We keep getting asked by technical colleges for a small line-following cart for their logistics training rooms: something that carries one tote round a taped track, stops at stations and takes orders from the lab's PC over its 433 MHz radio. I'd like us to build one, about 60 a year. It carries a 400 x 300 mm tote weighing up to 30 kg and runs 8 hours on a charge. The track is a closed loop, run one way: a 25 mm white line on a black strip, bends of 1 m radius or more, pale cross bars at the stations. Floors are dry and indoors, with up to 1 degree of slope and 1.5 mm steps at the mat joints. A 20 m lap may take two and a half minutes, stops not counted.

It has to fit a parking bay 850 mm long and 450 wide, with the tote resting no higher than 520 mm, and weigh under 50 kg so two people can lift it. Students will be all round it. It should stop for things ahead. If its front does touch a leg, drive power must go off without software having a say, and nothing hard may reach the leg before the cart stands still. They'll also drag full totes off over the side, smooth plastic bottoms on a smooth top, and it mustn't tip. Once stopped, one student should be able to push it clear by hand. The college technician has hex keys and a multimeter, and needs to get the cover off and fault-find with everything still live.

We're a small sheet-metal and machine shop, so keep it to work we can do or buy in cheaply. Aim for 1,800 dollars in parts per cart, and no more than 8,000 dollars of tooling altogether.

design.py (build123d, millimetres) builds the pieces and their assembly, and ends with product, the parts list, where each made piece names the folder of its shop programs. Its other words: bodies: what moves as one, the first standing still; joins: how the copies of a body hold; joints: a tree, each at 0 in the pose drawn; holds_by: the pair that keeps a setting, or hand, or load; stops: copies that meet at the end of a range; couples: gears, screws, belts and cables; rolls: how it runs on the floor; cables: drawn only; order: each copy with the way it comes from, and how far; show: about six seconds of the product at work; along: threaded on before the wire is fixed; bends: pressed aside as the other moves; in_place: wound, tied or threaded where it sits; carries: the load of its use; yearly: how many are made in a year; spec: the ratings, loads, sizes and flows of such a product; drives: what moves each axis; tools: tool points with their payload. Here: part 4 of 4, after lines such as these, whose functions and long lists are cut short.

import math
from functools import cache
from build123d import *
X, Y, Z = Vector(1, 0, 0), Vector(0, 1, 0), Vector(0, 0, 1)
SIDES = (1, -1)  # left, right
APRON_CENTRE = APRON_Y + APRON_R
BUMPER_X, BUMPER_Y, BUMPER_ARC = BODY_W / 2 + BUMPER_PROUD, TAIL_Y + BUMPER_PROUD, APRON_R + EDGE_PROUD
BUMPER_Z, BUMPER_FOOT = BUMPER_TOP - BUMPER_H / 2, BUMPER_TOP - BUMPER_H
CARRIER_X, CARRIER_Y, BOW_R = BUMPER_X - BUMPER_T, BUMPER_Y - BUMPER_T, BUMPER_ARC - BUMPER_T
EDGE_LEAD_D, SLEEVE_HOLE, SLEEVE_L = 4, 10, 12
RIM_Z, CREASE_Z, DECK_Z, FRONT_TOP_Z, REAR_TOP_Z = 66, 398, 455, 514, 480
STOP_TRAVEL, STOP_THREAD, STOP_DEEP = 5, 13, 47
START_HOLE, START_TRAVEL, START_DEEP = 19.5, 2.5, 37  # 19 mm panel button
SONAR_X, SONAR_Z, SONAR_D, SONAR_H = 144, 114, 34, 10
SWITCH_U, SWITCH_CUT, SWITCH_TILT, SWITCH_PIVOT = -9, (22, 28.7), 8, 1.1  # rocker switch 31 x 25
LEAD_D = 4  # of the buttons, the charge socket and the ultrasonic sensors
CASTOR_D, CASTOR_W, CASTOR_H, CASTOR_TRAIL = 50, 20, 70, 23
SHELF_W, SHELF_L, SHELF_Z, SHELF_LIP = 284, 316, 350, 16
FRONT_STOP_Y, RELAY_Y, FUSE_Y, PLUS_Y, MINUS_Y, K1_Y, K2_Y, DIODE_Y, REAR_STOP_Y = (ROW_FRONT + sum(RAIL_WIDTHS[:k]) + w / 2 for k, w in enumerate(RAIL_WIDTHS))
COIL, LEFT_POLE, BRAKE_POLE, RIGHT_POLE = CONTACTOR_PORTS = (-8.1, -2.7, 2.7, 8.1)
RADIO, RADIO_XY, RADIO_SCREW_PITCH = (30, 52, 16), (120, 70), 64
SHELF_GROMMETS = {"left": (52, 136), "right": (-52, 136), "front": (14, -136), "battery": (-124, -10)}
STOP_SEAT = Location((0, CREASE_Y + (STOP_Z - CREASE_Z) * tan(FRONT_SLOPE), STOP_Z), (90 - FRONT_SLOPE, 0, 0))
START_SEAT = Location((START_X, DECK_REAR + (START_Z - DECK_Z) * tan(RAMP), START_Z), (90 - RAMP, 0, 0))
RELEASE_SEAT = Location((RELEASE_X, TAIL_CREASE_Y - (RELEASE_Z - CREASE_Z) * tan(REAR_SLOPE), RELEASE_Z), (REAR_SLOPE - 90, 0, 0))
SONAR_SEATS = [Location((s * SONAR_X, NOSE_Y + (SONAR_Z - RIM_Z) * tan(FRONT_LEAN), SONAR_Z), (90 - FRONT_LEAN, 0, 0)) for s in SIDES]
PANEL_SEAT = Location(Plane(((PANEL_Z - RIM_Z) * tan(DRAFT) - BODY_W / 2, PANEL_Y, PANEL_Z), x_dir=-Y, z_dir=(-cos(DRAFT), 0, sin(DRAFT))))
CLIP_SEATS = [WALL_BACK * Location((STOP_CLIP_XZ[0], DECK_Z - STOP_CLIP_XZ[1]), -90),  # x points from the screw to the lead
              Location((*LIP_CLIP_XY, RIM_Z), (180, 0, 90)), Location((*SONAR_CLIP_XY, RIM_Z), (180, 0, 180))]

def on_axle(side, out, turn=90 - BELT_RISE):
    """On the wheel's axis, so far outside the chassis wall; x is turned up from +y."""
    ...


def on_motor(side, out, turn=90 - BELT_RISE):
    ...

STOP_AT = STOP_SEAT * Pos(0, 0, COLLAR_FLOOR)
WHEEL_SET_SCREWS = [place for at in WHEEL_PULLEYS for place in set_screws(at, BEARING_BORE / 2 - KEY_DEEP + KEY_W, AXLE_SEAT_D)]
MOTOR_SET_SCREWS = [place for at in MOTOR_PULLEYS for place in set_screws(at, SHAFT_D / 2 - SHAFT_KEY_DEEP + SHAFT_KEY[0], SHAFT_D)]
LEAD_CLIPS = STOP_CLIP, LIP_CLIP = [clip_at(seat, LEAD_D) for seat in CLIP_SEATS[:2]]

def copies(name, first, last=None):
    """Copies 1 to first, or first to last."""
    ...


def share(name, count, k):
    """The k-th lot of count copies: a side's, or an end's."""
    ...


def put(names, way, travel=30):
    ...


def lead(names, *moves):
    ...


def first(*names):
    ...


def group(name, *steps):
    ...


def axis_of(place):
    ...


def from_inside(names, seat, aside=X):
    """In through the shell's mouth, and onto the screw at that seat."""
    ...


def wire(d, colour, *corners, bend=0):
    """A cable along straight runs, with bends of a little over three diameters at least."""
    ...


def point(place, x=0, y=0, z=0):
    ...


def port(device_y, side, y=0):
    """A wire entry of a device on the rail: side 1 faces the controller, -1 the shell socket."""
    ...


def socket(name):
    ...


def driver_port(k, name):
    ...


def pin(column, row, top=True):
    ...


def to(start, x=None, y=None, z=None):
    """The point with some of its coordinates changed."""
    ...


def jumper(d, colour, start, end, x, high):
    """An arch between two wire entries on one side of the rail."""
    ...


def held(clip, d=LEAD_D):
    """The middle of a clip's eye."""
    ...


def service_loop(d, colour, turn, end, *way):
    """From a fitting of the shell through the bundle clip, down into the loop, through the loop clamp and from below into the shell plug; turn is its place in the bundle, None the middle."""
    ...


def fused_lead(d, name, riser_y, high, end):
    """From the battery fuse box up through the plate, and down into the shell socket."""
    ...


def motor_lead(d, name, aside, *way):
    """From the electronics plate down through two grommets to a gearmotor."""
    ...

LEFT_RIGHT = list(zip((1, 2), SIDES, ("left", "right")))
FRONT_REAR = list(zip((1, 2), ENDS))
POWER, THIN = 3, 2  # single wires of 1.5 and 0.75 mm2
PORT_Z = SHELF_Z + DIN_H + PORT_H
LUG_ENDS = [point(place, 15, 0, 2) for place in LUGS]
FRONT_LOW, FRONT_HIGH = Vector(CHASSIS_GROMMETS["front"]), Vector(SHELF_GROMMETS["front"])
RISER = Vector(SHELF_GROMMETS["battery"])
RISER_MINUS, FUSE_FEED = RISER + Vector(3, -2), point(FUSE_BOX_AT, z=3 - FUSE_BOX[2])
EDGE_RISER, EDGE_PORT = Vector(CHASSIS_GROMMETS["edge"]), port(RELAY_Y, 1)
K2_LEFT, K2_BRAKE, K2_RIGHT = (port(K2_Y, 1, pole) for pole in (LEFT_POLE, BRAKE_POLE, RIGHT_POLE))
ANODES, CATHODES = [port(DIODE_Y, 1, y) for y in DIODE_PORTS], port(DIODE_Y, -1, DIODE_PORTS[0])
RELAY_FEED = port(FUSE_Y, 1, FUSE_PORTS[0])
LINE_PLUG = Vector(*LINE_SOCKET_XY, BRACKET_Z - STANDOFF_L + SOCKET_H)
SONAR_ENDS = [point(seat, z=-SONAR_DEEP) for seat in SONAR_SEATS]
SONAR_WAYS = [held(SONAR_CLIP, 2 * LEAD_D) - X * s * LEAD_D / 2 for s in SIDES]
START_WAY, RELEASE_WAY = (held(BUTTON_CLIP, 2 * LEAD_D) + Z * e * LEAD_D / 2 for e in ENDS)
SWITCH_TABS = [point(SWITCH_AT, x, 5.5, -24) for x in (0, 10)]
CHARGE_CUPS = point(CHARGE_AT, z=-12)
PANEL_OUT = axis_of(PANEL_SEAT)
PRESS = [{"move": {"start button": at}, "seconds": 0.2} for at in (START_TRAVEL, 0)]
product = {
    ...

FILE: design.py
    # Rails
    #   24 V, 20 Ah: two batteries in series, 7.5 A fuse beside the plus terminal, shell plug, main switch, plus block; back through the minus block; 1.5 mm2.
    #   24 V drives, 3 A rated and 3.6 A peak: from the plus block to each driver through a pole of both contactors, in series; 1.5 mm2.
    #   24 V logic and brakes, 1 A: from the plus block through a 2 A fuse to the controller, which feeds ultrasonic sensors and ring lamp,
    #   through the shell plug and the release button's NC contact to the safety relay,
    #   and through the third pole of both contactors to the two brakes, each with a varistor across its coil, whose second cores return to the minus block; 0.75 mm2.
    #   5 V, 0.35 A: the controller's converter, for itself, the line board and the radio.
    #   Charger, 29 V 3 A: charge socket, shell plug, 5 A fuse, batteries; its third contact tells the controller not to drive.
    #   Brake release, 0.4 A: from the charge line, which is live whatever the main switch, the stop circuit and the other two fuses do, through the release button's
    #   NO contact and the shell plug to the brakes. With dead batteries or a blown 5 A fuse, the charger feeds it.
    #   Return: pushed by hand with the contactors open, the motors are generators. Each driver's plus feeds the charge line through the diode block, so the batteries
    #   hold down its voltage and the cart's speed. Two diodes lie in series, so that one that fails cannot bridge the contactors; 0.75 mm2.
    #   Neither pole is joined to the chassis, and no mains comes aboard.
    # Motors and their Hall encoders: one driver each, by an 8-core cable; the drivers take speed, enable and braking from the controller.
    # Their direction is linked to forward: the cart runs one way round a closed track, and never backs.
    # Stop button (both contacts) and switching edge: inputs of the safety relay, whose two contacts feed one contactor's coil each, by a 4-core cable that
    # also takes the mirror contact into the reset loop. A stop takes the power from drivers and brakes with no program between (EN 60204-1, stop category 0).
    # From 0.157 m/s, with a full tote against the front wall, it takes 22 mm at a tyre friction of 0.5, 24 at 0.4 and 26 at 0.3, of the apron's 35, not counting the 1 that the ballast saves:
    # 3 to switch the edge, 3 that the foam gives meanwhile, 8 in 50 ms of delay, and the skid.
    # Release button: its NC contact lies in the safety relay's supply, so the drivers are cut off while the brakes are held open, and stay so until the next reset.
    # The controller reads the relay's state, and carries the coils' return, by a 4-core cable; so it can drop the contactors too.
    # Start button: one contact resets the relay, the other is a controller input, which starts the cart only at a later press; its ring lamp shows ready, running or fault.
    # Ultrasonic sensors: controller inputs, through the shell plug. Line board: the controller's analogue input, by an 8-core cable.
    # A multi-core cable is drawn to one terminal or pin of the several that its cores go to
    "cables": [
        # batteries
        wire(POWER, "red", LUG_ENDS[0], to(LUG_ENDS[0], x=112), to(LUG_ENDS[2], x=112), LUG_ENDS[2]),
        wire(POWER, "red", LUG_ENDS[1], to(LUG_ENDS[1], x=FUSE_FEED.X), FUSE_FEED),
        wire(POWER, "black", LUG_ENDS[3], to(LUG_ENDS[3], x=RISER_MINUS.X), to(RISER_MINUS, z=LUG_ENDS[3].Z), to(RISER_MINUS, z=PORT_Z), to(port(MINUS_Y, -1, 9), x=RISER_MINUS.X), port(MINUS_Y, -1, 9)),
        fused_lead(POWER, "main", RISER.Y, 394, pin(1, 8)), fused_lead(THIN, "charge", RISER.Y + 3, 401, pin(1, 6)),
        # between shell socket and rail
        wire(POWER, "red", pin(-1, 9), to(pin(-1, 9), z=PORT_Z), to(port(PLUS_Y, -1), x=pin(-1, 9).X), port(PLUS_Y, -1)),
        wire(THIN, "black", pin(-1, 7), to(pin(-1, 7), z=384), to(port(MINUS_Y, -1, -3), x=pin(-1, 7).X, z=384), to(port(MINUS_Y, -1, -3), x=-104), port(MINUS_Y, -1, -3)),
        wire(4.5, "grey", to(pin(1, 0), y=RELAY_Y - 14), to(port(RELAY_Y, -1, -14), x=pin(1, 0).X), port(RELAY_Y, -1, -14)),
        wire(4.5, "grey", pin(-1, 0), to(pin(-1, 0), z=392), to(pin(-1, 0), y=-157, z=392), to(socket("shell"), y=-157, z=392), to(socket("shell"), z=392), socket("shell")),
        wire(THIN, "red", pin(1, 4), to(pin(1, 4), z=410), to(pin(1, 4), y=28, z=410), (-9, 28, 410), to(K2_BRAKE, x=-9, z=410), to(K2_BRAKE, x=-9), K2_BRAKE),
        wire(THIN, "red", RELAY_FEED, to(RELAY_FEED, x=-8), to(RELAY_FEED, x=-8, z=421), to(pin(-1, 3), z=421), pin(-1, 3)),
        wire(THIN, "red", pin(1, 3), to(port(RELAY_Y, -1, -7), x=pin(1, 3).X), port(RELAY_Y, -1, -7)),
        wire(THIN, "red", CATHODES, to(CATHODES, x=-108), to(CATHODES, x=-108, z=405), to(pin(1, 6), z=405), pin(1, 6)),
        # along the rail
        jumper(POWER, "red", port(PLUS_Y, -1, 6), port(FUSE_Y, -1), -111, 392),
        *[wire(THIN, "red", start, to(start, x=-13), to(start, x=-13, z=404), to(end, x=-30, z=404), to(end, x=-30), end) for start, end in zip((K2_LEFT, K2_RIGHT), ANODES)],
        jumper(THIN, "black", port(MINUS_Y, -1, -9), port(RELAY_Y, -1, 7), -116, 394),
        jumper(POWER, "red", port(PLUS_Y, 1, 6), port(K1_Y, 1, LEFT_POLE), -9, 392),
        jumper(POWER, "red", port(PLUS_Y, 1), port(K1_Y, 1, RIGHT_POLE), -9, 397),
        jumper(THIN, "red", port(FUSE_Y, 1, 5.5), port(K1_Y, 1, BRAKE_POLE), -13, 386),
        *[jumper(d, "red", port(K1_Y, -1, pole), port(K2_Y, -1, pole), x, 392) for d, pole, x in ((POWER, LEFT_POLE, -110.5), (POWER, RIGHT_POLE, -114), (THIN, BRAKE_POLE, -117))],
        *[jumper(3.5, "grey", port(RELAY_Y, 1, out), port(y, 1, COIL), -3, high) for out, y, high in ((14, K1_Y, 402), (-7, K2_Y, 408))],
        # controller
        *[wire(THIN, colour, start, to(start, x=0), to(end, x=20, z=388), to(end, z=388), end)
          for colour, start, end in (("red", port(FUSE_Y, 1), socket("supply") - Y * 2), ("black", port(MINUS_Y, 1, -9), socket("supply") + Y * 2))],
        wire(3.5, "grey", port(RELAY_Y, 1, 7), to(port(RELAY_Y, 1, 7), x=2), to(socket("safety"), x=16, z=390), to(socket("safety"), z=390), socket("safety")),
        wire(3.5, "grey", socket("radio"), to(socket("radio"), z=392), (RADIO_XY[0], RADIO_XY[1] - 14, 392), (RADIO_XY[0], RADIO_XY[1] - 14, SHELF_Z + RADIO[2])),
        *[wire(4, "grey", socket(side), to(socket(side), z=high), to(driver_port(k - 1, "control"), y=43, z=high), to(driver_port(k - 1, "control"), y=43), driver_port(k - 1, "control"))
          for (k, _, side), high in zip(LEFT_RIGHT, (396, 412))],
        # drivers, motors and brakes
        *[wire(POWER, colour, start, to(start, x=end.X), to(end, y=30), end)
          for colour, start, end in (("red", K2_LEFT, driver_port(0, "plus")), ("black", port(MINUS_Y, 1, -3), driver_port(0, "minus")))],
        wire(POWER, "red", K2_RIGHT, to(K2_RIGHT, x=-9), to(K2_RIGHT, x=-9, y=38.5), to(driver_port(1, "plus"), y=38.5), driver_port(1, "plus")),
        wire(POWER, "black", port(MINUS_Y, 1, 3), to(port(MINUS_Y, 1, 3), x=-12), to(port(MINUS_Y, 1, 3), x=7, z=382), (7, 41.5, 382), to(driver_port(1, "minus"), y=41.5), driver_port(1, "minus")),
        *[motor_lead(6, side, 0, driver_port(k - 1, "motor")) for k, _, side in LEFT_RIGHT],
        *[motor_lead(2.5, side, -s * 4.6, start, to(start, x=-4), to(start, x=-4, y=SHELF_GROMMETS[side][1])) for _, s, side in LEFT_RIGHT for start in [K2_BRAKE + Z * s * 1.3]],
        # line board and switching edge
        wire(5, "grey", LINE_PLUG, to(LINE_PLUG, z=70), to(FRONT_LOW, z=100), to(FRONT_LOW, z=200), to(FRONT_HIGH + X * 3, z=300), to(FRONT_HIGH + X * 3, z=404), to(socket("line"), z=404), socket("line")),
        wire(EDGE_LEAD_D, "black", (0, APRON_CENTRE - BOW_R + SLEEVE_L - 1, BUMPER_Z), (0, -286, BUMPER_Z), to(EDGE_RISER, y=-262, z=BUMPER_Z), to(EDGE_RISER, y=-262, z=96),
             to(EDGE_RISER, z=96), to(EDGE_RISER, z=200), to(FRONT_HIGH - X * 3, z=300), to(FRONT_HIGH - X * 3, z=PORT_Z), to(EDGE_PORT, x=4), EDGE_PORT),
        # the shell's leads
        service_loop(POWER, "red", 0, pin(-1, 9, False), SWITCH_TABS[0], to(SWITCH_TABS[0], x=-148)),
        service_loop(POWER, "red", 38, pin(1, 8, False), SWITCH_TABS[1], to(SWITCH_TABS[1], x=-148)),
        service_loop(LEAD_D, "black", None, pin(1, 6, False), CHARGE_CUPS, to(CHARGE_CUPS, x=-154), to(CHARGE_CUPS, x=-154, z=396)),
        service_loop(LEAD_D, "grey", 84, pin(1, 2, False), point(START_SEAT, z=-START_DEEP), point(START_SEAT, z=-START_DEEP - 20), Vector(-182, 252, 390), Vector(-188, 200, 390),
                     to(START_WAY, y=100), to(START_WAY, y=0)),
        service_loop(LEAD_D, "grey", 142, pin(1, 4, False), point(RELEASE_SEAT, z=-START_DEEP), point(RELEASE_SEAT, z=-START_DEEP - 20), to(RELEASE_WAY, x=-170, y=215),
                     to(RELEASE_WAY, y=185), to(RELEASE_WAY, y=0)),
        service_loop(LEAD_D, "grey", 199, pin(1, 0, False), point(STOP_AT, z=-STOP_DEEP), point(STOP_AT, z=-STOP_DEEP - 20), to(held(STOP_CLIP), x=-130), to(held(STOP_CLIP), x=-186),
                     to(held(STOP_CLIP), x=-188, z=410)),
        service_loop(LEAD_D, "black", 256, pin(-1, 0, False), SONAR_ENDS[0], to(SONAR_ENDS[0], y=-290), to(SONAR_ENDS[0], x=110, y=-290), to(held(LIP_CLIP), x=40), to(held(LIP_CLIP), x=-168),
                     to(SONAR_WAYS[0], y=-306), to(SONAR_WAYS[0], y=-222), to(SONAR_WAYS[0], y=-100, z=366)),
        service_loop(LEAD_D, "black", 314, pin(-1, 6, False), SONAR_ENDS[1], to(SONAR_ENDS[1], y=-288), to(SONAR_ENDS[1], x=SONAR_WAYS[1].X, y=-296),
                     to(SONAR_WAYS[1], y=-296), to(SONAR_WAYS[1], y=-222), to(SONAR_WAYS[1], x=-183, y=-100, z=366)),
    ],
    "order": [
        first("Chassis-1"), put("Pivot bracket-1", -Z, 110), *[put(f"Buffer seat-{k}", X * s) for k, s, _ in LEFT_RIGHT],
        *[put(share("Motor plate nut", 4, k) + share("Angle nut", 2, k), -X * s, 10) for k, s, _ in LEFT_RIGHT],
        *[put(share("Tab nut", 4, k), -Y * e, 10) for k, e in FRONT_REAR],
        put(copies("Frame nut", 10) + copies("Tray nut", 4), -Z, 10),
        put(copies("Chassis grommet", 4), Z),
        group("pivot", first("Pivot block-1"), *[put(f"{name}-{k}", Y * e) for name in ("Pivot bush", "Pivot sleeve") for k, e in FRONT_REAR]),
        *[step for k, _, side in LEFT_RIGHT for step in (  # the buffers are run down and locked once the cart stands on its wheels
            group(f"{side} buffer", first(f"Buffer stud-{k}", f"Buffer rubber-{k}"), put(f"Buffer nut-{k}", Z)),
            put(f"@{side} buffer", -Z), put(f"Buffer nut-{2 + k}", Z),
        )],
        group("front axle", first("Castor beam-1"), put("@pivot", Z), put(copies("Block screw", 4), Z, 40),
              *[put([f"Castor plate-{k}", f"Castor fork-{k}", f"Castor wheel-{k}"], -Z, 80) for k in (1, 2)],
              *[lead(share("Castor screw", 2, n), Z * -14, X * a * 8, Z * -CASTOR_H) for n, a in enumerate(2 * SIDES, 1)]),
        put("@front axle", -Z, 110), put("Pivot bolt-1", -Y, 90), put("Pivot nut-1", Y),
        *[step for k, e in FRONT_REAR for step in (
            group(f"end {k}", first(f"End plate-{k}"), put(share("Base nut", 3, k), Z, 10)),
            put(f"@end {k}", Y * e), put(share("End plate screw", 4, k), Y * e),
        )],
        *[step for k, s, side in LEFT_RIGHT for step in (
            group(f"{side} angle", first(f"Side angle-{k}"), put(f"Base nut-{6 + k}", Z, 10)),
            put(f"@{side} angle", X * s), put(share("Angle screw", 2, k), X * s),
            group(f"{side} motor unit", first(f"Gearmotor-{k}", f"Gearmotor shaft-{k}"), put(f"Motor plate-{k}", X * s, 40), put(share("Motor screw", 4, k), X * s),
                  put(f"Motor key-{k}", Plane(on_motor(s, 0)).x_dir), put(f"Motor pulley-{k}", X * s, 40),
                  *[put(f"Motor set screw-{n}", axis_of(MOTOR_SET_SCREWS[n - 1])) for n in (2 * k - 1, 2 * k)]),
            put(f"@{side} motor unit", X * s, 120),
            *[put([f"{name}-{4 * k - 2}", f"{name}-{4 * k}"], X * s) for name in ("Motor plate washer", "Motor plate screw")],  # the upper pair, finger-tight
        )],
        group("line sensor", first("Sensor bracket-1"), *[put(share("Bracket nut", 2, k), -X * s, 10) for k, s, _ in LEFT_RIGHT], put(copies("Line standoff", 4), Z),
              put("Line board-1", -Z), put("Sensor hood-1", -Z), put(copies("Hood screw", 4), -Z)),
        put("@line sensor", -Z, 80),
        *[put(share(name, 2, k), X * s) for k, s, _ in LEFT_RIGHT for name in ("Bracket washer", "Bracket screw")],
        *[step for k, s, side in LEFT_RIGHT for step in (
            group(f"{side} drive wheel", first(f"Wheel hub-{k}"), put(f"Tyre-{k}", X * s, 40)),  # the tyre is moulded on the hub
            group(f"{side} axle unit", first(f"Bearing housing-{k}"),
                  put([f"Bearing outer ring-{2 * k - 1}", f"Bearing inner ring-{2 * k - 1}"], -X * s, 60),
                  put([f"Outer spacer-{k}", f"Inner spacer-{k}"], -X * s, 50),
                  put([f"Bearing outer ring-{2 * k}", f"Bearing inner ring-{2 * k}"], -X * s),
                  put(f"Circlip-{k}", -X * s), put(f"Axle-{k}", -X * s, 110),
                  put(f"Pulley spacer-{k}", X * s, 70), put(f"Axle key-{k}", Plane(on_axle(s, 0)).x_dir), put(f"Wheel pulley-{k}", X * s, 60),
                  *[put(f"Wheel set screw-{n}", axis_of(WHEEL_SET_SCREWS[n - 1])) for n in (2 * k - 1, 2 * k)],
                  put(f"@{side} drive wheel", X * s, 40), put(f"End washer-{k}", X * s), put(f"Axle screw-{k}", X * s)),
            put(f"@{side} axle unit", -Z, 130), put(share("Housing screw", 4, k), -X * s),
            {"put": [f"Belt-{k}"], "in_place": "wound"},  # it is hung on the axle before the wheel, and hooked on the slackened motor as the unit goes up
            *[put([f"{name}-{4 * k - 3}", f"{name}-{4 * k - 1}"], X * s) for name in ("Motor plate washer", "Motor plate screw")],  # the motor is pulled forward, and all four are tightened
        )],
        put("Ballast-1", -Z, 110), put(copies("Ballast screw", 4), Z),
        group("base", first("Base plate-1"), put(copies("Shell guide", 6), Z), put(copies("Bumper carrier", 2), -Z), put(copies("Wheel guard", 2), -Z, 40), put("Apron-1", -Y, 50), put("Edge rail-1", -Y),
              *[put(f"Side bumper-{k}", X * s) for k, s, _ in LEFT_RIGHT], put("Rear bumper-1", Y), put("Switching edge-1", -Y)),
        put("@base", -Z, 130), put(copies("Base washer", 8), -Z), put(copies("Base screw", 8), -Z),
        # To change the batteries later, the strap is undone; they rise 20 and slide out to the left, and their boots come off one at a time
        put("Battery tray-1", Z), put(copies("Tray screw", 4), Z), put("Battery pad-1", Z), put("Battery-1", Z, 40), put("Battery-2", Z, 180),
        put(copies("Tie rod", 2), Z, 200), put(copies("Rod nut", 2), Z, 200), put("Battery strap-1", Z), put(copies("Strap nut", 2), Z),
        put(copies("Ring terminal", 4), Z), put(copies("Terminal washer", 4), Z), put(copies("Terminal screw", 4), Z), put(copies("Terminal boot", 4), Z),
        group("deck frame", first("Cross bar-1"), put(copies("Deck rail", 2), Y), put("Cross bar-2", Y), put(copies("Post", 4), -Z), put(copies("Frame foot", 2), -Z),
              *[put(share("Shelf tab", 2, k), -Y * e) for k, e in FRONT_REAR], put(copies("Rivet nut", 2), Z), put("Rivet nut-3", -Z),
              put(copies("Deck pad", 4), Z), *[put(share("Tube plug", 2, k), X * s) for k, s, _ in LEFT_RIGHT]),
        put("@deck frame", Z, 200), put(copies("Frame screw", 8), Z),
        group("electronics", first("Electronics plate-1"), put(copies("Device nut", 6) + copies("Small nut", 4) + copies("Controller standoff", 4), -Z), put(copies("Shelf grommet", 4), Z),
              put(["DIN rail-1", "Radio-1", "Controller-1"] + copies("Motor driver", 2), Z), put("Shell socket-1", Z, 40),
              put("Battery fuse box-1", -Z), put(copies("Device screw", 6) + copies("Small screw", 10), Z),
              *[put(name, Z) for name in ("End stop-1", "Safety relay-1", "Fuse holder-1", "Plus terminal block-1", "Minus terminal block-1", "Contactor-1", "Contactor-2", "Diode block-1", "End stop-2")]),
        lead("@electronics", Z * 6, X * -300), put(copies("Shelf screw", 4), Z),
        group("switch panel", first("Side panel-1"), put(["Main switch-1", "Main switch rocker-1"], PANEL_OUT, 40), put(["Charge socket-1", "Charge socket insert-1", "Charge socket contacts-1"], -PANEL_OUT),
              put("Charge socket nut-1", PANEL_OUT)),
        group("stop", first("Stop collar-1"), put(["Stop button body-1", "Stop button head-1"], axis_of(STOP_SEAT)), put("Stop button nut-1", -axis_of(STOP_SEAT))),
        group("cover", first("Shell-1"),
              put("@stop", axis_of(STOP_SEAT)), *[put(names, -axis_of(STOP_SEAT), 20) for names in (copies("Collar washer", 2), copies("Collar screw", 2), "Stop button contacts-1")],
              put(["Start button body-1", "Start button ring-1", "Start button-1"], axis_of(START_SEAT), 45), lead("Start button nut-1", axis_of(START_SEAT) * -40, X * 100, Z * -DECK_Z),
              put(["Release button body-1", "Release button-1"], axis_of(RELEASE_SEAT), 45), lead("Release button nut-1", axis_of(RELEASE_SEAT) * -40, Z * -DECK_Z),
              put(copies("Ultrasonic sensor", 2), axis_of(SONAR_SEATS[0]), 45), *[lead(name, axis_of(SONAR_SEATS[0]) * -100, Z * -SONAR_Z) for name in copies("Sensor nut", 2)],
              put("@switch panel", PANEL_OUT, 45), put(copies("Panel screw", 4), PANEL_OUT), put(["Bundle clip-1", "Button lead clip-1"], -PANEL_OUT),
              *[from_inside(copies(name, 4), PANEL_SEAT) for name in ("Panel washer", "Panel nut")],
              *[step for k, (clip, seat, aside) in enumerate(zip(("Cable clip-1", "Cable clip-2", "Sensor lead clip-1"), CLIP_SEATS, (X, Y, X)), 1) for step in (
                  put(f"Clip screw-{k}", axis_of(seat)), *[from_inside(name, seat, aside) for name in (clip, f"Clip washer-{k}", f"Clip nut-{k}")],
              )]),
        # The shell stands at the cart's right while it is plugged in and its loop is clamped; lifted clear of the deck pads it takes 350 of the loop's 670, and upside down beside the cart 450
        put("Shell plug-1", -Z), put(["Loop clamp-1", "Loop clamp liner-1"], -Z), put("Loop clamp screw-1", -Z), put("@cover", Z, 400), put(copies("Shell screw", 2), Z),
    ],
    "show": [
        {"move": {"main switch": 2 * SWITCH_TILT}, "seconds": 0.3},
        *PRESS, *PRESS,
        {"move": {"roll": 390}, "seconds": 2.5, "steady": True},
        *PRESS,
        {"move": {"roll": 570}, "seconds": 1.2, "steady": True},
        {"move": {"stop button": STOP_TRAVEL}, "seconds": 0.3},
        {"move": {"release button": START_TRAVEL}, "seconds": 0.2},
        {"move": {"roll": 470}, "seconds": 0.8},
        {"move": {"release button": 0}, "seconds": 0.2},
    ],
    "spec": {
        "size": [2 * BUMPER_X, BUMPER_Y - APRON_CENTRE + BUMPER_ARC, FRONT_TOP_Z],
        "grams": 48000,
        "volts": 24, "watts": 45, "run_hours": 8,
    },
}
